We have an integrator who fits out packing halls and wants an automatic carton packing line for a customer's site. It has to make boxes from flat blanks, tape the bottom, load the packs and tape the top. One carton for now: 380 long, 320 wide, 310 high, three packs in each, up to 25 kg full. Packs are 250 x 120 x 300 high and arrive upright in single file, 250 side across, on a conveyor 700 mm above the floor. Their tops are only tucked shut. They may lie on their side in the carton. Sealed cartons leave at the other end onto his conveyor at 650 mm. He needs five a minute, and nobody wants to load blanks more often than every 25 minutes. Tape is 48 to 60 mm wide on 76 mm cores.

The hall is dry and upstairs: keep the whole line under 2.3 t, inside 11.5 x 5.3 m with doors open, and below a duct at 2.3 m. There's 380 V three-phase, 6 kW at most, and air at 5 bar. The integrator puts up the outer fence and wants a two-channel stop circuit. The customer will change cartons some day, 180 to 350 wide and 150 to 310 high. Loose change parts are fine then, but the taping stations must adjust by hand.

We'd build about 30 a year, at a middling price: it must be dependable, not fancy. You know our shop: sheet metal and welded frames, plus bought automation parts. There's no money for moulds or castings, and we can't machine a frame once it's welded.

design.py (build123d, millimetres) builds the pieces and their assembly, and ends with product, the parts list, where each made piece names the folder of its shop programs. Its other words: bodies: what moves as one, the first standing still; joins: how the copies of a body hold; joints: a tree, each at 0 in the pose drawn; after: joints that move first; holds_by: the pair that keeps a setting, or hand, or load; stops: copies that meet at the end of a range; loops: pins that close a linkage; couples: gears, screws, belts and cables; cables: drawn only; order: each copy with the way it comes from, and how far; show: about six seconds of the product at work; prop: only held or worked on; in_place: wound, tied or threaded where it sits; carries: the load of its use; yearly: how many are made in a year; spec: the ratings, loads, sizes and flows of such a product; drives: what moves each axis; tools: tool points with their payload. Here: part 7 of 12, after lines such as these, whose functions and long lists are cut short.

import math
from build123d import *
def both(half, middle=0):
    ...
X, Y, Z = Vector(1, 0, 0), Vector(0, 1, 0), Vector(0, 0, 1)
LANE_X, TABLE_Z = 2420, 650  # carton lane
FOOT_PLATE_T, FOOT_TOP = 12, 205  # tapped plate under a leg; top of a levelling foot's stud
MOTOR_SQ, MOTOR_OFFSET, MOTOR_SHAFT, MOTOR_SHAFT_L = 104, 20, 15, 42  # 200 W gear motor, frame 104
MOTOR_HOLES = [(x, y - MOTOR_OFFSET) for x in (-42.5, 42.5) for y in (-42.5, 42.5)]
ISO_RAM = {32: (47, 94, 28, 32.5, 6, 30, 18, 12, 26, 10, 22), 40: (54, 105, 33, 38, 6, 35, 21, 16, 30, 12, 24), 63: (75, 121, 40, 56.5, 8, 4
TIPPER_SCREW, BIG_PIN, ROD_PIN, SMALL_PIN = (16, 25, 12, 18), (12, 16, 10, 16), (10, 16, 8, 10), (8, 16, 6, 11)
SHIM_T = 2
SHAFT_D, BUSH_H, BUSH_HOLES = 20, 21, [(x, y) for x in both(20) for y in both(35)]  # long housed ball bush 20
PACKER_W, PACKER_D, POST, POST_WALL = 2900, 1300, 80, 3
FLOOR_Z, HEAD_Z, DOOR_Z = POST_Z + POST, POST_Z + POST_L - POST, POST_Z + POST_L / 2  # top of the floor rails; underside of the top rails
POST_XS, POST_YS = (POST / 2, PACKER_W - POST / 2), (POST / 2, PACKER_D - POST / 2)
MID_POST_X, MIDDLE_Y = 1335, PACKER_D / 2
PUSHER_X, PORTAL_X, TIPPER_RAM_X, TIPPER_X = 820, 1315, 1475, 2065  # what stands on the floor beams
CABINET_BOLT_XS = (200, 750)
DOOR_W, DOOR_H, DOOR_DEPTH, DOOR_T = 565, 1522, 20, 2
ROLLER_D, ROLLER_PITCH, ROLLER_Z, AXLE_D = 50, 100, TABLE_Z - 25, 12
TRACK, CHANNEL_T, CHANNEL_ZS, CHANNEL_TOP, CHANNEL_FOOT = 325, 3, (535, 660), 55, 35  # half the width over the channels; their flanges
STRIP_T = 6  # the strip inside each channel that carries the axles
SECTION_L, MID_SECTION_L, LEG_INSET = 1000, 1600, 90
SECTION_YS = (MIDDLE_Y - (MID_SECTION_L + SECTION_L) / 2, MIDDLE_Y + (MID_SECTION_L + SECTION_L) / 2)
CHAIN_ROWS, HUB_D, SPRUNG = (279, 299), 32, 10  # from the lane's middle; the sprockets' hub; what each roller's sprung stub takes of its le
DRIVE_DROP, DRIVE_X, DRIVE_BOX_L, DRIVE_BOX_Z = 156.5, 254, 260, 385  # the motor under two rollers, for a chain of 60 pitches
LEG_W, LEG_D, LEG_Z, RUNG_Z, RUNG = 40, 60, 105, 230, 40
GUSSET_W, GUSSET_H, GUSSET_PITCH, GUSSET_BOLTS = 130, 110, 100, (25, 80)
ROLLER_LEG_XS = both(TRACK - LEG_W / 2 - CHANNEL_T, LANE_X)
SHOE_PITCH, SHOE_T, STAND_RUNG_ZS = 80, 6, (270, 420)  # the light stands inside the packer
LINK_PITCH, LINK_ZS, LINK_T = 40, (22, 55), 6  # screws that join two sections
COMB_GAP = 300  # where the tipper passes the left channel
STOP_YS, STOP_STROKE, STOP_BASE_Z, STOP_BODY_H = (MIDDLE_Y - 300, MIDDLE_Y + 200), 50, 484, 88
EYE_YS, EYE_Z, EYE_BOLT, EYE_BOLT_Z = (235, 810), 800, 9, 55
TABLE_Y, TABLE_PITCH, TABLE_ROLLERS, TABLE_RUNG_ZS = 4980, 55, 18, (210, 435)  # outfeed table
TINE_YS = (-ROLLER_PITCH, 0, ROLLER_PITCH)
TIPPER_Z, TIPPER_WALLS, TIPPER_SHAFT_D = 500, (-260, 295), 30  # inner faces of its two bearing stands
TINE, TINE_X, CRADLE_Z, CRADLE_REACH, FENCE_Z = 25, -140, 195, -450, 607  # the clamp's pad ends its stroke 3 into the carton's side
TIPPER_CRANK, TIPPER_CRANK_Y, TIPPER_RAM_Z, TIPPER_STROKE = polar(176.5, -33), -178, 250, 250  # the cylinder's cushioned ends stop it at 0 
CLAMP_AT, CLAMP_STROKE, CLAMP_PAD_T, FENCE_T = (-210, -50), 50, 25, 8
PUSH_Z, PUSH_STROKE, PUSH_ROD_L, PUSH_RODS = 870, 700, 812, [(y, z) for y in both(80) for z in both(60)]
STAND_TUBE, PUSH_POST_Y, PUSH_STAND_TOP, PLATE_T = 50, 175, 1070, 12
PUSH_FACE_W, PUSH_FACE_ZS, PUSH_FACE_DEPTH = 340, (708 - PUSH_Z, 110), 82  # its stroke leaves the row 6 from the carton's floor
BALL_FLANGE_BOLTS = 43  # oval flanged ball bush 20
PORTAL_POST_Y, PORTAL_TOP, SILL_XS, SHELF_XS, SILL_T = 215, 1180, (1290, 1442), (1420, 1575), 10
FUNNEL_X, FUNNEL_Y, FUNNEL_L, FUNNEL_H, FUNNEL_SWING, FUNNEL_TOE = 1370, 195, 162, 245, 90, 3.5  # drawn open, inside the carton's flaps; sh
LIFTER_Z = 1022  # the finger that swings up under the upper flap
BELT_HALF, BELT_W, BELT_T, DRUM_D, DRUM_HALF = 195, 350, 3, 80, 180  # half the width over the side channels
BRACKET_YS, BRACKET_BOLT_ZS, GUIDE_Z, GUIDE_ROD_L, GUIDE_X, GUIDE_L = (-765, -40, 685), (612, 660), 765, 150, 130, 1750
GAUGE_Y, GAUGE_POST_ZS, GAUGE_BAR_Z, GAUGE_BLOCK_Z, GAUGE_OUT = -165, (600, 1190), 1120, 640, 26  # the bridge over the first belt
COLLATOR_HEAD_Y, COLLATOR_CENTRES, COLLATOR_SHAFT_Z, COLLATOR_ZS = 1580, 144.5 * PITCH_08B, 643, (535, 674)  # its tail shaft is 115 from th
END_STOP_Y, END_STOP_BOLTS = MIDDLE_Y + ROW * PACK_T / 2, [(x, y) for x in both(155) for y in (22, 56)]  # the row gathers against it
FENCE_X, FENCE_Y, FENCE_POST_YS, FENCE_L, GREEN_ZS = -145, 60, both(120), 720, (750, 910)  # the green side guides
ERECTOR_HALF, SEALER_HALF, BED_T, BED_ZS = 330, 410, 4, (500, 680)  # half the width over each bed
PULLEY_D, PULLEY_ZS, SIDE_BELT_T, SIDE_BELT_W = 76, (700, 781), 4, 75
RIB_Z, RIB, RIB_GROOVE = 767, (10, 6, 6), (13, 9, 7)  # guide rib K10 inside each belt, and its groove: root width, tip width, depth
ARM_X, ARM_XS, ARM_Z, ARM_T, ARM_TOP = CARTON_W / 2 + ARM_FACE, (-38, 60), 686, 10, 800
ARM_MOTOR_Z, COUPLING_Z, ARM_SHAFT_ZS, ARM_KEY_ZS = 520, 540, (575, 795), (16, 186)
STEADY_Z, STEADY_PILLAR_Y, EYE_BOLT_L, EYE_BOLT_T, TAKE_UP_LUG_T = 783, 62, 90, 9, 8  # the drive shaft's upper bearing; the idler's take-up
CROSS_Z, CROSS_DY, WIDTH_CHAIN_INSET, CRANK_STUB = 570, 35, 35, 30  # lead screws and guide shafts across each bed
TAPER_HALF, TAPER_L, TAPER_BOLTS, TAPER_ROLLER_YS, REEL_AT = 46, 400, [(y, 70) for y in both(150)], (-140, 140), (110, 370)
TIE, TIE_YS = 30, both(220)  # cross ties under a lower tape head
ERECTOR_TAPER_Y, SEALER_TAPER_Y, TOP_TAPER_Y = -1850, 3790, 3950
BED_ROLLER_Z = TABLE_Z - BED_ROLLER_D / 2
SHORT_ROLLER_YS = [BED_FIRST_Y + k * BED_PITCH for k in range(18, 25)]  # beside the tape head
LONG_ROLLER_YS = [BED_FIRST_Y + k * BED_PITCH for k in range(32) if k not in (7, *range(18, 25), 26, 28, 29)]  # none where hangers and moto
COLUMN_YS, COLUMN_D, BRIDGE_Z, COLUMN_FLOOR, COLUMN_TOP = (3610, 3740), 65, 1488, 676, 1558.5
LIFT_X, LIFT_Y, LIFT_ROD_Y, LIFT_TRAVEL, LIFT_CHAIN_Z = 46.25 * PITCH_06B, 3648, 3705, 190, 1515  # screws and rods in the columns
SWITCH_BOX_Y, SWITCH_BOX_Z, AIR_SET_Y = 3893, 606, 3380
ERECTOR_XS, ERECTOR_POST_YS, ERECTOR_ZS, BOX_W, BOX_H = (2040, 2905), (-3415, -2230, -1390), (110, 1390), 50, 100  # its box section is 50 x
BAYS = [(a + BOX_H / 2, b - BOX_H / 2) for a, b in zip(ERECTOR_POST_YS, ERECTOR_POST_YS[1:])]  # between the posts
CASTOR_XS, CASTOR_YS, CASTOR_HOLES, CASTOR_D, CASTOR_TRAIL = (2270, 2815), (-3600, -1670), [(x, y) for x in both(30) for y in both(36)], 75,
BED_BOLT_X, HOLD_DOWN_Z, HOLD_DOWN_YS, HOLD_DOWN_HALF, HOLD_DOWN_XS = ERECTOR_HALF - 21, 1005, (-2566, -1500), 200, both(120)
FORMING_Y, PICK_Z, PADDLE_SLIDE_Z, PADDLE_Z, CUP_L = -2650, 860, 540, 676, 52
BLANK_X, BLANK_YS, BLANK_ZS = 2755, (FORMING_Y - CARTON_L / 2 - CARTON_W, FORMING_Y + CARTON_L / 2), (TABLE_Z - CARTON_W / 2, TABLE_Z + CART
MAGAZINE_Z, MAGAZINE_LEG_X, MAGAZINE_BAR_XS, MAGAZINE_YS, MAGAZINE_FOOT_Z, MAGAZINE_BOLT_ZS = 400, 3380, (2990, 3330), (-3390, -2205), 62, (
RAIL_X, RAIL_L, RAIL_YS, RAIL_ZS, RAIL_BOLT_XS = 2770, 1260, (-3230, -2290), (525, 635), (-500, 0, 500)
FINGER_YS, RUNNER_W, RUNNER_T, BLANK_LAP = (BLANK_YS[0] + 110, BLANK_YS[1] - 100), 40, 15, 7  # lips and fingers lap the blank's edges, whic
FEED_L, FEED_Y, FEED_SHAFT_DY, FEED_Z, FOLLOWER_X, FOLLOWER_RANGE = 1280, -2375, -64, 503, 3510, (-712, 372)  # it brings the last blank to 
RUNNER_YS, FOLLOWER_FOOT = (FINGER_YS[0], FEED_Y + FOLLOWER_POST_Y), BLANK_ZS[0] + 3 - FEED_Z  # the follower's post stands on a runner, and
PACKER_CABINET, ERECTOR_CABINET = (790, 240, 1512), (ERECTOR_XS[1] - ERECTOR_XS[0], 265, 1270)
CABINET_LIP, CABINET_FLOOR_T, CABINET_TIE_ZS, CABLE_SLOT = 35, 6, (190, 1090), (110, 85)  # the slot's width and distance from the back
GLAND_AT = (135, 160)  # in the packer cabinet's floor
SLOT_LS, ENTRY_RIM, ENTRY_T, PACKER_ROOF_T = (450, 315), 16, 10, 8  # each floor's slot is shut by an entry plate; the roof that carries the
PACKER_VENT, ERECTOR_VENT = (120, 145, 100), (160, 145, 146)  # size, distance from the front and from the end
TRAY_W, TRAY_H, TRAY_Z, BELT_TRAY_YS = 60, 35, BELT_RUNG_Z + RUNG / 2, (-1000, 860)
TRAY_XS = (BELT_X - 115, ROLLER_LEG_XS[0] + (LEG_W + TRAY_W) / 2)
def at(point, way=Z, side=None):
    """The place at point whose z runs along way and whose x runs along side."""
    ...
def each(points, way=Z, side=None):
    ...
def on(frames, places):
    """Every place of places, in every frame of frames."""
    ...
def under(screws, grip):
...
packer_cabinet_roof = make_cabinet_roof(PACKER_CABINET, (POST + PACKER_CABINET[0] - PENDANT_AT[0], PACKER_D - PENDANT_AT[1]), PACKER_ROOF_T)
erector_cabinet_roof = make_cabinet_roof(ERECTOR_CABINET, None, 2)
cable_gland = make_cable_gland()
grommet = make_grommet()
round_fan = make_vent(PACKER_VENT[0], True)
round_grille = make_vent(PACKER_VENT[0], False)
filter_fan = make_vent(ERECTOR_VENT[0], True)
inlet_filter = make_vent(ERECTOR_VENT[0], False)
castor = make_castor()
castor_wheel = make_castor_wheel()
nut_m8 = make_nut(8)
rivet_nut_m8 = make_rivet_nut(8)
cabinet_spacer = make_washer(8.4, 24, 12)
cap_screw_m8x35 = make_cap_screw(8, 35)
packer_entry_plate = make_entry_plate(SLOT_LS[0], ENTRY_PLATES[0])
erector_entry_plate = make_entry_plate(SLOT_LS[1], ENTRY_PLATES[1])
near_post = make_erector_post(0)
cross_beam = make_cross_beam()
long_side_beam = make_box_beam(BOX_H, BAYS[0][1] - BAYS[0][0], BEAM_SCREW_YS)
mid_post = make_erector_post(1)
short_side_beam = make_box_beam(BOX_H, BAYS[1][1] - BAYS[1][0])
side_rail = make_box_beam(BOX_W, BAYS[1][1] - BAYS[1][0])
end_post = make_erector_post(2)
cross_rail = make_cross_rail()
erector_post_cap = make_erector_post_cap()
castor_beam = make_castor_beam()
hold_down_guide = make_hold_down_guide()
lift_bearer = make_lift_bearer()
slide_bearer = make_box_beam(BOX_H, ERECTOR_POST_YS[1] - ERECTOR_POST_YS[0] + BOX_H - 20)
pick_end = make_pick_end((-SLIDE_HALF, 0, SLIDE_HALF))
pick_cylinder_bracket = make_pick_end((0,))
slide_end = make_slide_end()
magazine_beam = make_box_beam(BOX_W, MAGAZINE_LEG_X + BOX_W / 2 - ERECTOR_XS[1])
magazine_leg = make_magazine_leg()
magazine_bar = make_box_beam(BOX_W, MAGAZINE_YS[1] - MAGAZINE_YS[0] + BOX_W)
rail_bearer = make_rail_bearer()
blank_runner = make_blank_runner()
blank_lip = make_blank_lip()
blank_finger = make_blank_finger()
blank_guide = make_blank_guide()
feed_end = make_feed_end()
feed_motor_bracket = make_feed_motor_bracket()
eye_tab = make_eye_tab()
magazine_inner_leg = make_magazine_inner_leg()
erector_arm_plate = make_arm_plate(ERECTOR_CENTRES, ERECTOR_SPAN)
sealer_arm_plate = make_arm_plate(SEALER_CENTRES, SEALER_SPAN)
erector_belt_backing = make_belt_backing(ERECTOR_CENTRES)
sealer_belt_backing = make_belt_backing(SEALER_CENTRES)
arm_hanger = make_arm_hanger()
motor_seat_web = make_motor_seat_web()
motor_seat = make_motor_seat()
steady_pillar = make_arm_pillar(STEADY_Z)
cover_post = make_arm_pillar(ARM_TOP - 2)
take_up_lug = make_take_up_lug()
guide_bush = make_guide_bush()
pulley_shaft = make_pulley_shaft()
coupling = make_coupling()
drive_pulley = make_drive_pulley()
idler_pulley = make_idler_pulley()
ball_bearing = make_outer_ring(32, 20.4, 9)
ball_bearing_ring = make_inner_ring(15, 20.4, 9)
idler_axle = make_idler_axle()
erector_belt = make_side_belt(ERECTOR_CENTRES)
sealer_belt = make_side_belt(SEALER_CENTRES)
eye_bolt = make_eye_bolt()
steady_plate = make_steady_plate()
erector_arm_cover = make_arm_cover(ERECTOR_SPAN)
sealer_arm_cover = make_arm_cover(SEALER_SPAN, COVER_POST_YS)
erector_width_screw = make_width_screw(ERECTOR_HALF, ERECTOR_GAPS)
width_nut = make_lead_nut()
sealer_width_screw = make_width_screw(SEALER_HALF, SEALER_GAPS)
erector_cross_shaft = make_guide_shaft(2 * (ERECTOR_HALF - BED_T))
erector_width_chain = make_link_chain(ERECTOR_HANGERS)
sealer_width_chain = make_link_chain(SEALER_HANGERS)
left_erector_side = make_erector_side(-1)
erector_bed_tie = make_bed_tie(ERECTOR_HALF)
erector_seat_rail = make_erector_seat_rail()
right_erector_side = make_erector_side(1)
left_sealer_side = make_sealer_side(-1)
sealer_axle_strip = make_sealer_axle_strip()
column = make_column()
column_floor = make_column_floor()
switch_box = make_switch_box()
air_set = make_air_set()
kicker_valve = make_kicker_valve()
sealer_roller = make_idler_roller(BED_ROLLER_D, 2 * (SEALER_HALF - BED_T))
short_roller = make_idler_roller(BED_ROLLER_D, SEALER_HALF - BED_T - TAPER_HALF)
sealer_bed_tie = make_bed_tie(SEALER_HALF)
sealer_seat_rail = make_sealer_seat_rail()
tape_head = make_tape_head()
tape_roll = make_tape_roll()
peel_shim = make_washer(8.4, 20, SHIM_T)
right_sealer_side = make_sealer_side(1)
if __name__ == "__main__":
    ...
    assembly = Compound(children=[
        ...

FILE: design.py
        *[p * button_screw_m6x20 for p in on(each(COLLATOR_LEGS), each(grid(0, both(SHOE_PITCH / 2), COLLATOR_ZS[0] - SHOE_T), -Z))],  # Button screw M6x20
        # Side guides and the height gauge
        *[p * guide_bracket for p in on(BRACKETS, Pos(BELT_HALF, 0, GUIDE_Z))],  # Guide bracket
        *[p * rivet_nut_m6 for p in under(on(BRACKETS, each(grid(BELT_HALF + 6, 0, BRACKET_BOLT_ZS), X)), 6)],  # Rivet nut M6
        *[p * button_screw_m6x16 for p in on(BRACKETS, each(grid(BELT_HALF + 6, 0, BRACKET_BOLT_ZS), X))],  # Button screw M6x16
        *[p * guide_rod for p in on(BRACKETS, at((GUIDE_X + 8, 0, GUIDE_Z), X))],  # Guide rod
        *[p * guide_rail for p in GUIDE_RAILS[:2]],  # Guide rail
        *[p * guide_rail for p in GUIDE_RAILS[2:]],  # Guide rail
        *[p * button_screw_m6x16 for p in on(BRACKETS, at((GUIDE_X, 0, GUIDE_Z), -X))],  # Button screw M6x16
        *[p * star_knob for p in on(BRACKETS, Pos(BELT_HALF + 40, 0, GUIDE_Z + 30))],  # Star knob
        *[p * gauge_block for p in GAUGE_BLOCKS],  # Gauge block
        GAUGE * Pos(0, -GAUGE_OUT, GAUGE_BAR_Z) * gauge_bar,  # Gauge bar-1
        *[p * rivet_nut_m6 for p in under(on(GAUGE_BLOCKS[:2], each(grid(45, both(17), 0), X)), 45)],  # Rivet nut M6
        *[p * cap_screw_m6x55 for p in on(GAUGE_BLOCKS[:2], each(grid(45, both(17), 0), X))],  # Cap screw M6x55
        *[p * cap_screw_m6x55 for p in on(GAUGE_BLOCKS[2:], each(grid(45, both(17), 0), X))],  # Cap screw M6x55
        *[p * gauge_post for p in on(GAUGE, each(grid(both(BELT_HALF + GAUGE_OUT), 0, GAUGE_POST_ZS[0])))],  # Gauge post
        *[p * set_screw_m6x8 for p in on(GAUGE_BLOCKS, at((GAUGE_OUT + 18, 0, 16), X))],  # Set screw M6x8
        *[p * star_knob for p in on(GAUGE, each(grid(both(BELT_HALF + GAUGE_OUT), 0, GAUGE_POST_ZS[1])))],  # Star knob
        *[p * guide_post for p in FENCE_POSTS],  # Guide post
        *[p * rivet_nut_m5 for p in under(on(FENCE_POSTS, each(grid(-14, both(12), 2))), 2)],  # Rivet nut M5
        *[p * button_screw_m5x12 for p in on(FENCE_POSTS, each(grid(-14, both(12), 2)))],  # Button screw M5x12
        *[p * green_guide for p in on(FENCES, each(grid(0, 0, GREEN_ZS)))],  # Green guide
        *[p * button_screw_m5x12 for p in on(FENCES, each(grid(-2, FENCE_POST_YS, GREEN_ZS), -X))],  # Button screw M5x12
        END_STOP * end_stop,  # End stop-1
        *[p * rivet_nut_m5 for p in on(END_STOP, each(flat(END_STOP_BOLTS, 0)))],  # Rivet nut M5
        *[p * button_screw_m5x16 for p in on(END_STOP, each(flat(END_STOP_BOLTS, 4)))],  # Button screw M5x16
        COUNT_EYE * Pos(0, 0, CHANNEL_ZS[0] + EYE_BOLT_Z) * eye_post,  # Eye post-1
        *[p * button_screw_m5x12 for p in on(COUNT_EYE, EYE_SCREWS)],  # Button screw M5x12
        COUNT_EYE * EYE_SEAT * photo_eye,  # Photo eye-1
        COUNT_EYE * EYE_SEAT * Pos(0, 0, 3) * photo_eye_nut,  # Photo eye nut-1
        # Loading pusher
        *[p * flanged_ball_bush for p in PUSH_BUSHES],  # Flanged ball bush
        *[p * button_screw_m5x16 for p in on(PUSH_BUSHES, each(grid(both(BALL_FLANGE_BOLTS / 2), 0, 8)))],  # Button screw M5x16
        PUSHER * at((0, 0, 0), X) * pusher_cylinder,  # Pusher cylinder-1
        PUSH_HEAD * at((0, 0, 0), X) * pusher_cylinder_rod,  # Pusher cylinder rod-1
        *[p * button_screw_m6x20 for p in on(PUSHER * at((0, 0, 0), X), each(ram_holes(40, PLATE_T)))],  # Button screw M6x20
        PUSH_HEAD * pusher_head,  # Pusher head-1
        PUSH_HEAD * at((10, 0, 0), X) * rod_nut,  # Rod nut-1
        *[p * guide_shaft for p in on(PUSH_HEAD, each([(0, y, z) for y, z in PUSH_RODS], -X))],  # Guide shaft
        *[p * button_screw_m8x20 for p in on(PUSH_HEAD, each([(10, y, z) for y, z in PUSH_RODS], X))],  # Button screw M8x20
        PUSH_HEAD * Pos(-PUSH_ROD_L, 0, 0) * pusher_yoke,  # Pusher yoke-1
        *[p * button_screw_m8x20 for p in on(PUSH_HEAD, each([(-PUSH_ROD_L - 10, y, z) for y, z in PUSH_RODS], -X))],  # Button screw M8x20
        PUSH_HEAD * pusher_face,  # Pusher face-1
        *[p * button_screw_m5x12 for p in [PUSH_HEAD * at((5, side * PUSH_FACE_W / 2, z), Y * side) for side in (-1, 1) for z in both(60)]],  # Button screw M5x12
        *[p * tube_plug_50x80 for p in ends(Pos(PUSHER_X, MIDDLE_Y, PUSH_STAND_TOP - POST / 2), Y, 2 * PUSH_POST_Y + STAND_TUBE)],  # Tube plug 50x80
        *[p * tube_plug_50x80 for p in ends(Pos(PORTAL_X, MIDDLE_Y, PORTAL_TOP - POST / 2), Y, 2 * PORTAL_POST_Y + STAND_TUBE)],  # Tube plug 50x80
        # Funnel
        *[p * rotary_actuator for p in on(FUNNELS, Pos(0, 0, -SILL_T))],  # Rotary actuator
        *[p * rotary_actuator_shaft for p in on(FUNNEL_SHAFTS, Pos(0, 0, -SILL_T))],  # Rotary actuator shaft
        *[p * button_screw_m6x20 for p in on(FUNNELS, each(grid(both(20), 0, 0)))],  # Button screw M6x20
        *[p * funnel_stem for p in on(FUNNEL_SHAFTS, Pos(0, 0, 5))],  # Funnel stem
        *[p * funnel_plate for p in on(FUNNEL_SHAFTS[:2], Pos(0, 0, 5))],  # Funnel plate
        Pos(FUNNEL_X, MIDDLE_Y, LIFTER_Z) * lifter_finger,  # Lifter finger-1
        *[p * set_screw_m6x8 for p in on(FUNNEL_SHAFTS, at((-13, 0, 20), -X))],  # Set screw M6x8
        # Tipper
        TIPPER * at((0, TIPPER_WALLS[0] + 2, 0), Y) * tipper_shaft,  # Tipper shaft-1
        *[p * tipper_arm for p in on(TIPPER, each(grid(0, TINE_YS, 0)))],  # Tipper arm
        TIPPER * Pos(0, TIPPER_CRANK_Y, 0) * tipper_crank,  # Tipper crank-1
        *[p * tine for p in on(TIPPER, each(grid(TINE_X + TINE / 2, TINE_YS, CRADLE_Z - TINE)))],  # Tine
        *[p * cradle_bar for p in on(TIPPER, each(grid(CRADLE_REACH, TINE_YS, CRADLE_Z - TINE / 2)))],  # Cradle bar
        TIPPER * Pos(0, 0, CRADLE_Z) * cradle_plate,  # Cradle plate-1
        TIPPER * Pos(0, 0, FENCE_Z) * tipper_fence,  # Tipper fence-1
        *[p * tube_plug_25 for p in on(TIPPER, each(grid(CRADLE_REACH, TINE_YS, CRADLE_Z - TINE / 2), -X))],  # Tube plug 25
        CLAMP * clamp_cylinder,  # Clamp cylinder-1
        CLAMP * Pos(0, 0, ISO_RAM[32][8] + CLAMP_STROKE) * clamp_cylinder_rod,  # Clamp cylinder rod-1
        *[p * button_screw_m6x20 for p in on(CLAMP, each(ram_holes(32, FENCE_T)))],  # Button screw M6x20
        CLAMP * Pos(0, 0, ISO_RAM[32][8] + CLAMP_STROKE) * clamp_pad,  # Clamp pad-1
        *[p * flange_unit for p in TIPPER_UNITS],  # Flange unit
        *[p * flange_unit_ring for p in TIPPER_UNITS],  # Flange unit ring
        *[p * set_screw_m6x8 for p in on(TIPPER_UNITS, UNIT_GRUB)],  # Set screw M6x8
        *[p * cap_screw_m10x25 for p in on(TIPPER_UNITS, UNIT_SCREWS)],  # Cap screw M10x25
        ram(TIPPER_REAR, TIPPER_PIN, Y)[0] * tipper_cylinder,  # Tipper cylinder-1
        ram(TIPPER_REAR, TIPPER_PIN, Y)[1] * tipper_cylinder_rod,  # Tipper cylinder rod-1
        *[p * pivot_shim for p in on(TIPPER_PIVOTS, each(grid(0, 0, (0, TIPPER_SCREW[1] - SHIM_T))))],  # Pivot shim
        TIPPER_PIVOTS[0] * tipper_pivot_screw,  # Tipper pivot screw-1
        TIPPER_PIVOTS[1] * tipper_pivot_screw,  # Tipper pivot screw-2
        # Roller conveyors: stands
        *[p * conveyor_leg for p in on(LEGS[:8], Pos(0, 0, LEG_Z))],  # Conveyor leg
        *[p * table_leg for p in on(LEGS[8:], Pos(0, 0, LEG_Z))],  # Table leg
        *[p * conveyor_rung for p in on(STANDS[:4], Pos(ROLLER_LEG_XS[0] - LANE_X + LEG_W / 2, 0, RUNG_Z))],  # Conveyor rung
        *[p * roller_cable_tray for p in each(grid(TRAY_XS[1], SECTION_YS, TRAY_Z))],  # Roller cable tray
        *[p * table_rung for p in on(STANDS[4:], each(grid(ROLLER_LEG_XS[0] - LANE_X + LEG_W / 2, 0, TABLE_RUNG_ZS)))],  # Table rung
        *[p * leg_foot_plate for p in on(LEGS[:8], Pos(0, 0, LEG_Z - FOOT_PLATE_T))],  # Leg foot plate
        *[p * leg_foot_plate for p in on(LEGS[8:], Pos(0, 0, LEG_Z - FOOT_PLATE_T))],  # Leg foot plate
        *[p * levelling_foot for p in LEGS[:8]],  # Levelling foot
        *[p * levelling_foot for p in LEGS[8:]],  # Levelling foot
        *[p * lock_nut for p in on(LEGS[:8], at((0, 0, LEG_Z - FOOT_PLATE_T), -Z))],  # Lock nut
        *[p * lock_nut for p in on(LEGS[8:], at((0, 0, LEG_Z - FOOT_PLATE_T), -Z))],  # Lock nut
        *[p * leg_gusset for p in on(on(STANDS[:4], SIDES), Pos(TRACK, 0, CHANNEL_ZS[0]))],  # Leg gusset
        *[p * leg_gusset for p in on(on(STANDS[4:], SIDES), Pos(TRACK, 0, CHANNEL_ZS[0]))],  # Leg gusset
        *[p * rivet_nut_m6 for p in under(on(LEGS, each(grid(LEG_W / 2 + 3, 0, [CHANNEL_ZS[0] - z for z in GUSSET_BOLTS]), X)), 3)],  # Rivet nut M6
        *[p * button_screw_m6x16 for p in on(LEGS, each(grid(LEG_W / 2 + 3, 0, [CHANNEL_ZS[0] - z for z in GUSSET_BOLTS]), X))],  # Button screw M6x16
        *[p * stand_leg for p in each([(x, y, FLOOR_Z + SHOE_T) for y in POST_YS for x in ROLLER_LEG_XS])],  # Stand leg
        *[p * conveyor_rung for p in each([(ROLLER_LEG_XS[0] + RUNG / 2, y, z) for y in POST_YS for z in STAND_RUNG_ZS])],  # Conveyor rung
        *[p * stand_shoe for p in [place for y in POST_YS for x in ROLLER_LEG_XS for place in (Pos(x, y, FLOOR_Z), at((x, y, CHANNEL_ZS[0] - SHOE_T), Z, Y))]],  # Stand shoe
        *[p * rivet_nut_m6 for p in under(on(each(INNER_LEGS), each(grid(both(SHOE_PITCH / 2), 0, FLOOR_Z + SHOE_T))), SHOE_T)],  # Rivet nut M6
        *[p * button_screw_m6x20 for p in on(each(INNER_LEGS), each(grid(both(SHOE_PITCH / 2), 0, FLOOR_Z + SHOE_T)))],  # Button screw M6x20
        # Left channels, rollers, right channels; the chains are threaded from below
        *[p * roller_channel for p in on(SECTIONS, SIDES[1] * Pos(TRACK, 0, CHANNEL_ZS[0]))],  # Roller channel
        *[p * axle_strip for p in on(SECTIONS, SIDES[1] * Pos(TRACK - CHANNEL_T, 0, ROLLER_Z))],  # Axle strip
        TABLE * SIDES[1] * Pos(TRACK, 0, CHANNEL_ZS[0]) * table_channel,  # Table channel-1
        TABLE * SIDES[1] * Pos(TRACK - CHANNEL_T, 0, ROLLER_Z) * table_axle_strip,  # Table axle strip-1
        MID_SECTION * SIDES[1] * Pos(TRACK - CHANNEL_T, 0, ROLLER_Z) * comb_strip,  # Comb strip-1
        MID_SECTION * SIDES[1] * Pos(TRACK, (MID_SECTION_L + COMB_GAP) / 4, CHANNEL_ZS[0]) * half_channel,  # Half channel-1
        MID_SECTION * SIDES[1] * Pos(TRACK, -(MID_SECTION_L + COMB_GAP) / 4, CHANNEL_ZS[0]) * half_channel,  # Half channel-2
        *[p * roller_axle for p in ROLLERS[:20]],  # Roller axle
        *[p * blue_roller for p in ROLLERS[:20]],  # Blue roller
        *[p * roller_axle for p in ROLLERS[20:]],  # Roller axle
        *[p * packer_roller for p in ROLLERS[20:]],  # Packer roller
        *[p * table_roller for p in TABLE_ROLLER_PLACES],  # Table roller
        *[p * drive_channel for p in on(SECTIONS, Pos(TRACK, 0, CHANNEL_ZS[0]))],  # Drive channel
        *[p * axle_strip for p in on(SECTIONS, Pos(TRACK - CHANNEL_T, 0, ROLLER_Z))],  # Axle strip
        *[p * chain_skirt for p in on(SECTIONS, Pos(TRACK - CHANNEL_TOP, 0, ROLLER_Z))],  # Chain skirt
        *[p * drive_box for p in on(ROLLER_DRIVES[:2], Pos(DRIVE_X, 0, DRIVE_BOX_Z))],  # Drive box
        MID_SECTION * Pos(TRACK, 0, CHANNEL_ZS[0]) * packer_channel,  # Packer channel-1
        MID_SECTION * Pos(TRACK - CHANNEL_T, 0, ROLLER_Z) * packer_axle_strip,  # Packer axle strip-1
        MID_SECTION * Pos(TRACK - CHANNEL_TOP, 0, ROLLER_Z) * packer_chain_skirt,  # Packer chain skirt-1
        ROLLER_DRIVES[2] * Pos(DRIVE_X, 0, DRIVE_BOX_Z) * drive_box,  # Drive box-3
        TABLE * Pos(TRACK, 0, CHANNEL_ZS[0]) * table_channel,  # Table channel-2
        TABLE * Pos(TRACK - CHANNEL_T, 0, ROLLER_Z) * table_axle_strip,  # Table axle strip-2
        *[p * rivet_nut_m6 for p in under(on(LEGS, each(grid(0, both(GUSSET_PITCH / 2), CHANNEL_ZS[0] - 3), -Z)), 3)],  # Rivet nut M6
        *[p * button_screw_m6x16 for p in on(LEGS, each(grid(0, both(GUSSET_PITCH / 2), CHANNEL_ZS[0] - 3), -Z))],  # Button screw M6x16
        *[p * roller_loop for p in ROLLER_LOOPS],  # Roller loop
        *[p * gear_motor for p in ROLLER_MOTORS],  # Gear motor
        *[p * gear_motor_shaft for p in ROLLER_MOTORS],  # Gear motor shaft
        *[p * motor_sprocket for p in on(ROLLER_MOTORS, at((0, 0, CHAIN_ROWS[0] - DRIVE_X)))],  # Motor sprocket
        *[p * set_screw_m6x8 for p in on(ROLLER_MOTORS, at((0, MOTOR_SHAFT / 2 + 8, CHAIN_ROWS[0] - DRIVE_X + 12.5), Y))],  # Set screw M6x8
        *[p * button_screw_m8x16 for p in on(ROLLER_MOTORS, each(flat(MOTOR_HOLES, 3)))],  # Button screw M8x16
        *[p * roller_drive_chain for p in on(ROLLER_MOTORS, Pos(0, 0, CHAIN_ROWS[0] - DRIVE_X))],  # Roller drive chain
        *[p * drive_box_lid for p in on(ROLLER_DRIVES[:2], Pos(TRACK, 0, DRIVE_BOX_Z))],  # Drive box lid
        ROLLER_DRIVES[2] * Pos(TRACK, 0, DRIVE_BOX_Z) * drive_box_lid,  # Drive box lid-3
        *[p * rivet_nut_m6 for p in under(on(ROLLER_DRIVES, each(grid(TRACK, both(DRIVE_BOX_L / 2 - 17), DRIVE_BOX_Z + 75), X)), 2)],  # Rivet nut M6
        *[p * button_screw_m6x16 for p in on(ROLLER_DRIVES, each(grid(TRACK, both(DRIVE_BOX_L / 2 - 17), DRIVE_BOX_Z + 75), X))],  # Button screw M6x16
        *[p * oiling_cover for p in OILING_COVERS],  # Oiling cover
        *[p * rivet_nut_m5 for p in under(OILING_SCREWS, 2)],  # Rivet nut M5
        *[p * button_screw_m5x12 for p in OILING_SCREWS],  # Button screw M5x12
        *[p * chain_case_end for p in [section * Pos(TRACK, side * (SECTION_L / 2 - 1.5), CHANNEL_ZS[0]) for section, side in zip(SECTIONS, (-1, 1))]],  # Chain case end
        *[p * chain_cover for p in on(SECTIONS, Pos(TRACK - CHANNEL_TOP, 0, ROLLER_Z))],  # Chain cover
        MID_SECTION * Pos(TRACK - CHANNEL_TOP, 0, ROLLER_Z) * packer_chain_cover,  # Packer chain cover-1
        *[p * rivet_nut_m5 for p in under(COVER_SCREWS, 2)],  # Rivet nut M5
        *[p * button_screw_m5x12 for p in COVER_SCREWS],  # Button screw M5x12

        *[p * stop_hanger for p in STOPS],  # Stop hanger
        *[p * stop_cylinder for p in STOPS],  # Stop cylinder
        *[p * stop_cylinder_plate for p in STOPS],  # Stop cylinder plate
        *[p * button_screw_m6x16 for p in on(STOPS, each(grid(both(20), 0, -4), -Z))],  # Button screw M6x16
        *[p * stop_blade for p in on(STOPS, Pos(0, 0, STOP_BODY_H + 12))],  # Stop blade
        *[p * button_screw_m6x12 for p in on(STOPS, each(grid(both(20), 8, STOP_BODY_H + 14)))],  # Button screw M6x12
        *[p * rivet_nut_m6 for p in under(each(grid(ROLLER_LEG_XS, STOP_YS, CHANNEL_ZS[0] - 4), -Z), 4)],  # Rivet nut M6
        *[p * button_screw_m6x16 for p in each(grid(ROLLER_LEG_XS, STOP_YS, CHANNEL_ZS[0] - 4), -Z)],  # Button screw M6x16
        *[p * eye_post for p in on(EYES, Pos(0, 0, CHANNEL_ZS[0] + EYE_BOLT_Z))],  # Eye post
        *[p * rivet_nut_m5 for p in under(on(EYES, EYE_SCREWS), 3)],  # Rivet nut M5
        *[p * button_screw_m5x16 for p in on(EYES, EYE_SCREWS)],  # Button screw M5x16
        *[p * photo_eye for p in on(EYES, EYE_SEAT)],  # Photo eye
        *[p * photo_eye_nut for p in on(EYES, EYE_SEAT * Pos(0, 0, 3))],  # Photo eye nut
        *[p * rivet_nut_m6 for p in under(on(each(INNER_LEGS), each(grid(0, both(SHOE_PITCH / 2), CHANNEL_ZS[0] - SHOE_T), -Z)), SHOE_T)],  # Rivet nut M6
        *[p * button_screw_m6x20 for p in on(each(INNER_LEGS), each(grid(0, both(SHOE_PITCH / 2), CHANNEL_ZS[0] - SHOE_T), -Z))],  # Button screw M6x20
        *[p * link_plate for p in on(SECTION_LINKS, Pos(-CHANNEL_T, 0, 0))],  # Link plate
        *[p * button_screw_m6x12 for p in on(SECTION_LINKS, each(grid(0, both(LINK_PITCH / 2), LINK_ZS), X))],  # Button screw M6x12
        # Cabinets: shells
        CABINETS[0] * packer_cabinet_floor,  # Packer cabinet floor-1
        CABINETS[1] * erector_cabinet_floor,  # Erector cabinet floor-1
        CABINET_SIDES[0] * packer_cabinet_side,  # Packer cabinet side-1
        CABINET_SIDES[1] * packer_cabinet_hinge_side,  # Packer cabinet hinge side-1
        CABINET_SIDES[2] * erector_cabinet_hinge_side,  # Erector cabinet hinge side-1
        CABINET_SIDES[2] * erector_cabinet_lower_side,  # Erector cabinet lower side-1
        CABINET_SIDES[3] * erector_cabinet_side,  # Erector cabinet side-1
        CABINETS[0] * packer_cabinet_back,  # Packer cabinet back-1
        CABINETS[1] * erector_cabinet_back,  # Erector cabinet back-1
        *[p * packer_cabinet_rail for p in on(CABINETS[0], each(grid(0, DOOR_DEPTH / 2, (CABINET_FLOOR_T + TIE / 2, PACKER_CABINET[2] - 2 - TIE / 2))))],  # Packer cabinet rail
        *[p * erector_cabinet_rail for p in on(CABINETS[1], each(grid(0, DOOR_DEPTH / 2, (CABINET_FLOOR_T + TIE / 2, ERECTOR_CABINET[2] - 2 - TIE / 2))))],  # Erector cabinet rail
        *[p * earth_stud for p in EARTH_STUDS[::2]],  # Earth stud
        CABINETS[0] * packer_cabinet_roof,  # Packer cabinet roof-1
        CABINETS[1] * erector_cabinet_roof,  # Erector cabinet roof-1
        CABINETS[0] * Pos(*GLAND_AT, CABINET_FLOOR_T) * cable_gland,  # Cable gland-1
        PENDANT * Pos(0, 0, 2) * grommet,  # Grommet-1
        VENTS[0] * round_fan,  # Round fan-1
        VENTS[1] * round_grille,  # Round grille-1
        VENTS[2] * filter_fan,  # Filter fan-1
        VENTS[3] * inlet_filter,  # Inlet filter-1
        *[p * rivet_nut_m5 for p in under(on(VENTS[:2], each(flat(vent_holes(PACKER_VENT[0]), 5))) + on(VENTS[2:], each(flat(vent_holes(ERECTOR_VENT[0]), 5))), 5)],  # Rivet nut M5
        *[p * button_screw_m5x16 for p in on(VENTS[:2], each(flat(vent_holes(PACKER_VENT[0]), 5))) + on(VENTS[2:], each(flat(vent_holes(ERECTOR_VENT[0]), 5)))],  # Button screw M5x16
        *[p * castor for p in CASTORS[::2]],  # Castor
        *[p * castor_wheel for p in on(CASTORS[::2], at((0, -CASTOR_TRAIL, CASTOR_D / 2 - ERECTOR_ZS[0]), X))],  # Castor wheel
        *[p * button_screw_m8x20 for p in on(CASTORS[::2], each(flat(CASTOR_HOLES, -4), -Z))],  # Button screw M8x20
        *[p * nut_m8 for p in behind(on(CASTORS[::2], each(flat(CASTOR_HOLES, -4), -Z)), 4 + CABINET_FLOOR_T)],  # Nut M8
        *[p * rivet_nut_m6 for p in under(each(grid(CABINET_BOLT_XS, POST_YS[1], FLOOR_Z + CABINET_FLOOR_T)), CABINET_FLOOR_T)],  # Rivet nut M6
        *[p * button_screw_m6x20 for p in each(grid(CABINET_BOLT_XS, POST_YS[1], FLOOR_Z + CABINET_FLOOR_T))],  # Button screw M6x20
        *[p * rivet_nut_m8 for p in CABINET_TIES],  # Rivet nut M8
        *[p * cabinet_spacer for p in CABINET_TIES],  # Cabinet spacer
        *[p * cap_screw_m8x35 for p in on(CABINET_TIES, Pos(0, 0, 12 + PACKER_ROOF_T))],  # Cap screw M8x35
        ENTRY_PLATES[0] * packer_entry_plate,  # Packer entry plate-1
        ENTRY_PLATES[1] * erector_entry_plate,  # Erector entry plate-1
        *[p * button_screw_m5x16 for p in [plate * Pos(x, y, ENTRY_T) for plate, slot in zip(ENTRY_PLATES, SLOT_LS) for x, y in entry_holes(slot)]],  # Button screw M5x16
        # Erector frame and magazine
        *[p * near_post for p in each(grid(ERECTOR_POST_XS, ERECTOR_POST_YS[0], 0))],  # Near post
        *[p * cross_beam for p in each(grid(0, BAYS[0][0] - BOX_W / 2, (ERECTOR_ZS[0] + BOX_H / 2, PICK_Z)), -Z, X)],  # Cross beam
        LOW_BEAMS[0] * long_side_beam,  # Long side beam-1
        LOW_BEAMS[1] * long_side_beam,  # Long side beam-2
        TOP_BEAM * long_side_beam,  # Long side beam-3
        at((ERECTOR_XS[0], sum(BAYS[0]) / 2, ERECTOR_ZS[1] - BOX_W / 2 - 2), X, -Z) * long_side_beam,  # Long side beam-4
        *[p * mid_post for p in each(grid(ERECTOR_POST_XS, ERECTOR_POST_YS[1], 0))],  # Mid post
        *[p * short_side_beam for p in each(grid(ERECTOR_POST_XS, sum(BAYS[1]) / 2, ERECTOR_ZS[0] + BOX_H / 2))],  # Short side beam
        *[p * side_rail for p in each(grid((ERECTOR_POST_XS[0], ERECTOR_POST_XS[1] - 10), sum(BAYS[1]) / 2, ERECTOR_ZS[1] - BOX_W / 2 - 2))],  # Side rail
        *[p * end_post for p in each(grid(ERECTOR_POST_XS, ERECTOR_POST_YS[2], 0))],  # End post
        *[p * cross_rail for p in each(grid(ERECTOR_MIDDLE, ERECTOR_POST_YS[::2], ERECTOR_ZS[1] - BOX_W / 2 - 2), Y, X)],  # Cross rail
        Pos(ERECTOR_MIDDLE, ERECTOR_POST_YS[1], ERECTOR_ZS[1] - BOX_W / 2 - 2) * cross_rail,  # Cross rail-3
        *[p * erector_post_cap for p in each(grid(ERECTOR_POST_XS, ERECTOR_POST_YS, ERECTOR_ZS[1]))],  # Erector post cap
        *[p * cross_beam for p in each(grid(0, ERECTOR_POST_YS[1:], BED_ZS[0] - BOX_H / 2))],  # Cross beam
        Pos(0, CASTOR_YS[1], ERECTOR_ZS[0] + BOX_W / 2) * castor_beam,  # Castor beam-1
        *[p * hold_down_guide for p in HOLD_DOWN_KNOBS],  # Hold-down guide
        Pos(LANE_X, FORMING_Y, ERECTOR_ZS[0]) * lift_bearer,  # Lift bearer-1
        Pos(ERECTOR_XS[0] - BOX_W / 2, sum(BAYS[0]) / 2, PADDLE_SLIDE_Z) * slide_bearer,  # Slide bearer-1
        *[p * pick_end for p in SLIDE_ENDS[:2]],  # Pick end
        PICK_BRACKET * pick_cylinder_bracket,  # Pick cylinder bracket-1
        *[p * slide_end for p in SLIDE_ENDS[2:]],  # Slide end
        *[p * magazine_beam for p in each(grid((ERECTOR_XS[1] + MAGAZINE_LEG_X + BOX_W / 2) / 2, MAGAZINE_YS, MAGAZINE_Z), Z, Y)],  # Magazine beam
        *[p * magazine_leg for p in MAGAZINE_LEGS],  # Magazine leg
        *[p * magazine_bar for p in each(grid(MAGAZINE_BAR_XS, sum(MAGAZINE_YS) / 2, MAGAZINE_Z + BOX_W))],  # Magazine bar
        *[p * rail_bearer for p in each(grid(RAIL_X, (RAIL_YS[0] + BOX_W / 2, RAIL_YS[1] - BOX_W / 2), RAIL_ZS[0] - BOX_W / 2))],  # Rail bearer
        *[p * blank_runner for p in each(grid(0, RUNNER_YS, BLANK_ZS[0]))],  # Blank runner
        *[p * blank_lip for p in each(grid(0, RUNNER_YS, BLANK_ZS[0]))],  # Blank lip
        *[p * blank_finger for p in each(grid(BLANK_X, FINGER_YS, BLANK_ZS[1]))],  # Blank finger
        Pos(RAIL_X, (BLANK_YS[0] + RAIL_YS[0] + BOX_W) / 2, RAIL_ZS[0] - 18) * blank_guide,  # Blank guide-1
        *[p * feed_end for p in each(grid((RAIL_X - 10, RAIL_X + FEED_L), FEED_Y, FEED_Z))],  # Feed end
        FEED_AXIS * feed_motor_bracket,  # Feed motor bracket-1
        BLANK_EYE * eye_tab,  # Eye tab-1
        *[p * magazine_inner_leg for p in on(MAGAZINE_LEGS, Pos(1, 0, 0))],  # Magazine inner leg
        *[p * leg_foot_plate for p in on(MAGAZINE_LEGS, Pos(1, 0, MAGAZINE_FOOT_Z - FOOT_PLATE_T))],  # Leg foot plate
        *[p * levelling_foot for p in on(MAGAZINE_LEGS, Pos(1, 0, 0))],  # Levelling foot
        *[p * lock_nut for p in on(MAGAZINE_LEGS, at((1, 0, MAGAZINE_FOOT_Z - FOOT_PLATE_T), -Z))],  # Lock nut
        *[p * rivet_nut_m8 for p in under(on(MAGAZINE_LEGS, each(grid(BOX_W / 2, 0, MAGAZINE_BOLT_ZS), X)), 4)],  # Rivet nut M8
        *[p * button_screw_m8x20 for p in on(MAGAZINE_LEGS, each(grid(BOX_W / 2, 0, MAGAZINE_BOLT_ZS), X))],  # Button screw M8x20
        *[p * castor for p in CASTORS[1::2]],  # Castor
        *[p * castor_wheel for p in on(CASTORS[1::2], at((0, -CASTOR_TRAIL, CASTOR_D / 2 - ERECTOR_ZS[0]), X))],  # Castor wheel
        *[p * rivet_nut_m8 for p in under(on(CASTORS[1::2], each(flat(CASTOR_HOLES, -4), -Z)), 4)],  # Rivet nut M8
        *[p * button_screw_m8x20 for p in on(CASTORS[1::2], each(flat(CASTOR_HOLES, -4), -Z))],  # Button screw M8x20
        # Side belts: the four arms
        *[p * erector_arm_plate for p in ARM_PLATES[:2]],  # Erector arm plate
        *[p * sealer_arm_plate for p in ARM_PLATES[2:]],  # Sealer arm plate
        *[p * erector_belt_backing for p in [arm * Pos(side * (2.5 - PULLEY_D / 2), 0, 0) for arm, side, *_ in ARMS[:2]]],  # Erector belt backing
        *[p * sealer_belt_backing for p in [arm * Pos(side * (2.5 - PULLEY_D / 2), 0, 0) for arm, side, *_ in ARMS[2:]]],  # Sealer belt backing
        *[p * arm_hanger for p in ARM_HANGERS],  # Arm hanger
        *[p * motor_seat_web for p in on(ARM_DRIVES, each(grid(0, both(66), ARM_MOTOR_Z)))],  # Motor seat web
        *[p * motor_seat for p in on(ARM_DRIVES, Pos(0, 0, ARM_MOTOR_Z))],  # Motor seat
        *[p * steady_pillar for p in ARM_PILLARS],  # Steady pillar
        *[p * cover_post for p in COVER_POSTS],  # Cover post
        *[p * take_up_lug for p in ARM_ENDS],  # Take-up lug
        *[p * guide_bush for p in on(ARM_HANGERS, at((0, -CROSS_DY, 0), X))],  # Guide bush
        *[p * flange_unit for p in ARM_UNITS],  # Flange unit
        *[p * flange_unit_ring for p in ARM_UNITS],  # Flange unit ring
        *[p * cap_screw_m10x25 for p in on(ARM_UNITS, UNIT_SCREWS)],  # Cap screw M10x25
        *[p * pulley_shaft for p in on(ARM_MOTORS, Pos(0, 0, ARM_SHAFT_ZS[0] - ARM_MOTOR_Z))],  # Pulley shaft
        *[p * set_screw_m6x8 for p in on(ARM_UNITS, UNIT_GRUB)],  # Set screw M6x8
        *[p * parallel_key for p in on(ARM_MOTORS, Pos(0, 0, ARM_SHAFT_ZS[0] + ARM_KEY_ZS[0] - ARM_MOTOR_Z))],  # Parallel key
        *[p * coupling for p in on(ARM_MOTORS, Pos(0, 0, COUPLING_Z - ARM_MOTOR_Z))],  # Coupling
        *[p * gear_motor for p in ARM_MOTORS],  # Gear motor
        *[p * gear_motor_shaft for p in ARM_MOTORS],  # Gear motor shaft
        *[p * button_screw_m8x16 for p in on(ARM_MOTORS, each(flat(MOTOR_HOLES, 4)))],  # Button screw M8x16
        *[p * set_screw_m6x8 for p in on(ARM_MOTORS, [grub(MOTOR_SHAFT, COUPLING_Z - ARM_MOTOR_Z + 10), grub(SHAFT_D, COUPLING_Z - ARM_MOTOR_Z + 54)])],  # Set screw M6x8
        *[p * parallel_key for p in on(ARM_MOTORS, Pos(0, 0, ARM_SHAFT_ZS[0] + ARM_KEY_ZS[1] - ARM_MOTOR_Z))],  # Parallel key
        *[p * drive_pulley for p in on(ARM_MOTORS, Pos(0, 0, PULLEY_ZS[0] - ARM_MOTOR_Z))],  # Drive pulley
        *[p * set_screw_m6x8 for p in on(ARM_MOTORS, grub(SHAFT_D, RIB_Z - ARM_MOTOR_Z))],  # Set screw M6x8
        *[p * idler_pulley for p in on(ARM_IDLERS, Pos(0, 0, PULLEY_ZS[0]))],  # Idler pulley
        *[p * ball_bearing for p in on(ARM_IDLERS, [Pos(0, 0, PULLEY_ZS[0]), Pos(0, 0, PULLEY_ZS[1] - 9)])],  # Ball bearing
        *[p * ball_bearing_ring for p in on(ARM_IDLERS, [Pos(0, 0, PULLEY_ZS[0]), Pos(0, 0, PULLEY_ZS[1] - 9)])],  # Ball bearing ring
        *[p * idler_axle for p in on(ARM_IDLERS, Pos(0, 0, ARM_Z + ARM_T))],  # Idler axle
        *[p * thick_washer for p in on(ARM_IDLERS, Pos(0, 0, PULLEY_ZS[1]))],  # Thick washer
        *[p * button_screw_m8x16 for p in on(ARM_IDLERS, Pos(0, 0, PULLEY_ZS[1] + 2))],  # Button screw M8x16
        *[p * cap_screw_m8x35 for p in on(ARM_IDLERS, at((0, 0, ARM_Z - EYE_BOLT_T), -Z))],  # Cap screw M8x35
        *[p * erector_belt for p in [arm for arm, *_ in ARMS[:2]]],  # Erector belt
        *[p * sealer_belt for p in [arm for arm, *_ in ARMS[2:]]],  # Sealer belt
        *[p * eye_bolt for p in on(ARM_IDLERS, Pos(0, 0, ARM_Z - EYE_BOLT_T / 2))],  # Eye bolt
        *[p * nut_m8 for p in on(ARM_ENDS, at((0, 0, -EYE_BOLT_T / 2), -Y))],  # Nut M8
        *[p * steady_plate for p in on(ARM_DRIVES, Pos(0, 0, STEADY_Z))],  # Steady plate
        *[p * ball_bearing for p in on(ARM_DRIVES, Pos(0, 0, STEADY_Z))],  # Ball bearing
        *[p * ball_bearing_ring for p in on(ARM_DRIVES, Pos(0, 0, STEADY_Z))],  # Ball bearing ring
        *[p * button_screw_m8x20 for p in on(ARM_PILLARS, Pos(0, 0, STEADY_Z + ARM_T))],  # Button screw M8x20
        *[p * erector_arm_cover for p in ARM_MIDDLES[:2]],  # Erector arm cover
        ARM_MIDDLES[2] * sealer_arm_cover,  # Sealer arm cover-1
        ARM_MIDDLES[3] * sealer_arm_cover,  # Sealer arm cover-2
        *[p * button_screw_m8x16 for p in on(COVER_POSTS, Pos(0, 0, ARM_TOP))],  # Button screw M8x16
        *[p * button_screw_m5x12 for p in [middle * at((ARM_XS[1] + 2, y, ARM_Z + ARM_T / 2), X) for middle, arm in zip(ARM_MIDDLES, ARMS) for y in cover_screw_ys(arm[3])]],  # Button screw M5x12
        # Width screws and guide shafts
        WIDTH_SCREWS[0][0] * erector_width_screw,  # Erector width screw-1
        WIDTH_NUTS[0] * width_nut,  # Width nut-1
        WIDTH_NUTS[2] * width_nut,  # Width nut-2
        WIDTH_SCREWS[1][0] * erector_width_screw,  # Erector width screw-2
        WIDTH_NUTS[1] * width_nut,  # Width nut-3
        WIDTH_NUTS[3] * width_nut,  # Width nut-4
        WIDTH_SCREWS[2][0] * sealer_width_screw,  # Sealer width screw-1
        WIDTH_NUTS[4] * width_nut,  # Width nut-5
        WIDTH_NUTS[6] * width_nut,  # Width nut-6
        WIDTH_SCREWS[3][0] * sealer_width_screw,  # Sealer width screw-2
        WIDTH_NUTS[5] * width_nut,  # Width nut-7
        WIDTH_NUTS[7] * width_nut,  # Width nut-8
        *[p * button_screw_m5x16 for p in on(WIDTH_NUTS, NUT_SCREWS)],  # Button screw M5x16
        *[p * erector_cross_shaft for p in on(CROSS_ENDS[:4:2], at((0, 0, -BED_T), -Z))],  # Erector cross shaft
        *[p * guide_shaft for p in on(CROSS_ENDS[4::2], at((0, 0, -BED_T), -Z))],  # Guide shaft
        *[p * parallel_key for p in on(WIDTH_SPROCKETS, Pos(0, 0, 9))],  # Parallel key
        *[p * shaft_sprocket for p in WIDTH_SPROCKETS],  # Shaft sprocket
        *[p * set_screw_m6x8 for p in on(WIDTH_SPROCKETS, grub(SHAFT_D))],  # Set screw M6x8
        WIDTH_SPROCKETS[0] * erector_width_chain,  # Erector width chain-1
        WIDTH_SPROCKETS[2] * sealer_width_chain,  # Sealer width chain-1
        # Erector bed
        ERECTOR_BED * Pos(-ERECTOR_HALF, 0, 0) * left_erector_side,  # Left erector side-1
        *[p * erector_bed_tie for p in each(grid(LANE_X, [ERECTOR_TAPER_Y + y for y in TIE_YS], BED_ZS[0] + BED_T + TIE / 2))],  # Erector bed tie
        *[p * erector_seat_rail for p in each(grid(both(TAPER_HALF + STRIP_T / 2, LANE_X), ERECTOR_TAPER_Y, 0))],  # Erector seat rail
        ERECTOR_BED * Pos(ERECTOR_HALF, 0, 0) * right_erector_side,  # Right erector side-1
        *[p * button_screw_m8x16 for p in CROSS_ENDS[:4]],  # Button screw M8x16
        # Sealer: sides with their columns, rollers and the tape head's seat
        SEALER_BED * Pos(-SEALER_HALF, 0, 0) * left_sealer_side,  # Left sealer side-1
        SEALER * Pos(BED_T + STRIP_T / 2 - SEALER_HALF, 0, BED_ROLLER_Z) * sealer_axle_strip,  # Sealer axle strip-1
        COLUMNS[1] * column,  # Column-1
        SEALER * at((-LIFT_X, 0, COLUMN_FLOOR - 5), -Z, -X) * column_floor,  # Column floor-1
        SWITCH_BOX * switch_box,  # Switch box-1
        AIR_SET * air_set,  # Air set-1
        KICKER_VALVE * kicker_valve,  # Kicker valve-1
        *[p * button_screw_m6x12 for p in on(SWITCH_BOX, each(grid(both(80), SWITCH_BOX_Z - CROSS_Z, -BED_T), -Z)) + on([AIR_SET, KICKER_VALVE], each(grid(both(25), 0, -BED_T), -Z))],  # Button screw M6x12
        *[p * sealer_roller for p in on(SEALER, each(grid(0, LONG_ROLLER_YS, BED_ROLLER_Z), X))],  # Sealer roller
        *[p * short_roller for p in on(SEALER, each(grid(-(SEALER_HALF - BED_T + TAPER_HALF) / 2, SHORT_ROLLER_YS, BED_ROLLER_Z), X))],  # Short roller
        *[p * sealer_bed_tie for p in on(SEALER, each(grid(0, [SEALER_TAPER_Y + y for y in TIE_YS], BED_ZS[0] + BED_T + TIE / 2)))],  # Sealer bed tie
        *[p * sealer_seat_rail for p in on(SEALER, each(grid(both(TAPER_HALF + STRIP_T / 2), SEALER_TAPER_Y, 0)))],  # Sealer seat rail
        *[p * rivet_nut_m8 for p in under(each(grid(both(BED_BOLT_X, LANE_X), ERECTOR_POST_YS[1:], BED_ZS[0] + BED_T)), BED_T)],  # Rivet nut M8
        *[p * button_screw_m8x20 for p in each(grid(both(BED_BOLT_X, LANE_X), ERECTOR_POST_YS[1:], BED_ZS[0] + BED_T))],  # Button screw M8x20
        # Lower tape heads; bearings and cranks of the width screws
        *[p * tape_head for p in LOWER_TAPERS],  # Tape head
        *[p * tape_roll for p in on(LOWER_TAPERS, at((0, *REEL_AT), X))],  # Tape roll
        *[p * peel_shim for p in on(LOWER_TAPERS, behind(TAPER_SCREWS, STRIP_T))],  # Peel shim
        *[p * button_screw_m6x16 for p in on(LOWER_TAPERS, TAPER_SCREWS)],  # Button screw M6x16
        *[p * short_roller for p in on(SEALER, each(grid((SEALER_HALF - BED_T + TAPER_HALF) / 2, SHORT_ROLLER_YS, BED_ROLLER_Z), X))],  # Short roller
        SEALER_BED * Pos(SEALER_HALF, 0, 0) * right_sealer_side,  # Right sealer side-1
        SEALER * Pos(SEALER_HALF - BED_T - STRIP_T / 2, 0, BED_ROLLER_Z) * sealer_axle_strip,  # Sealer axle strip-2
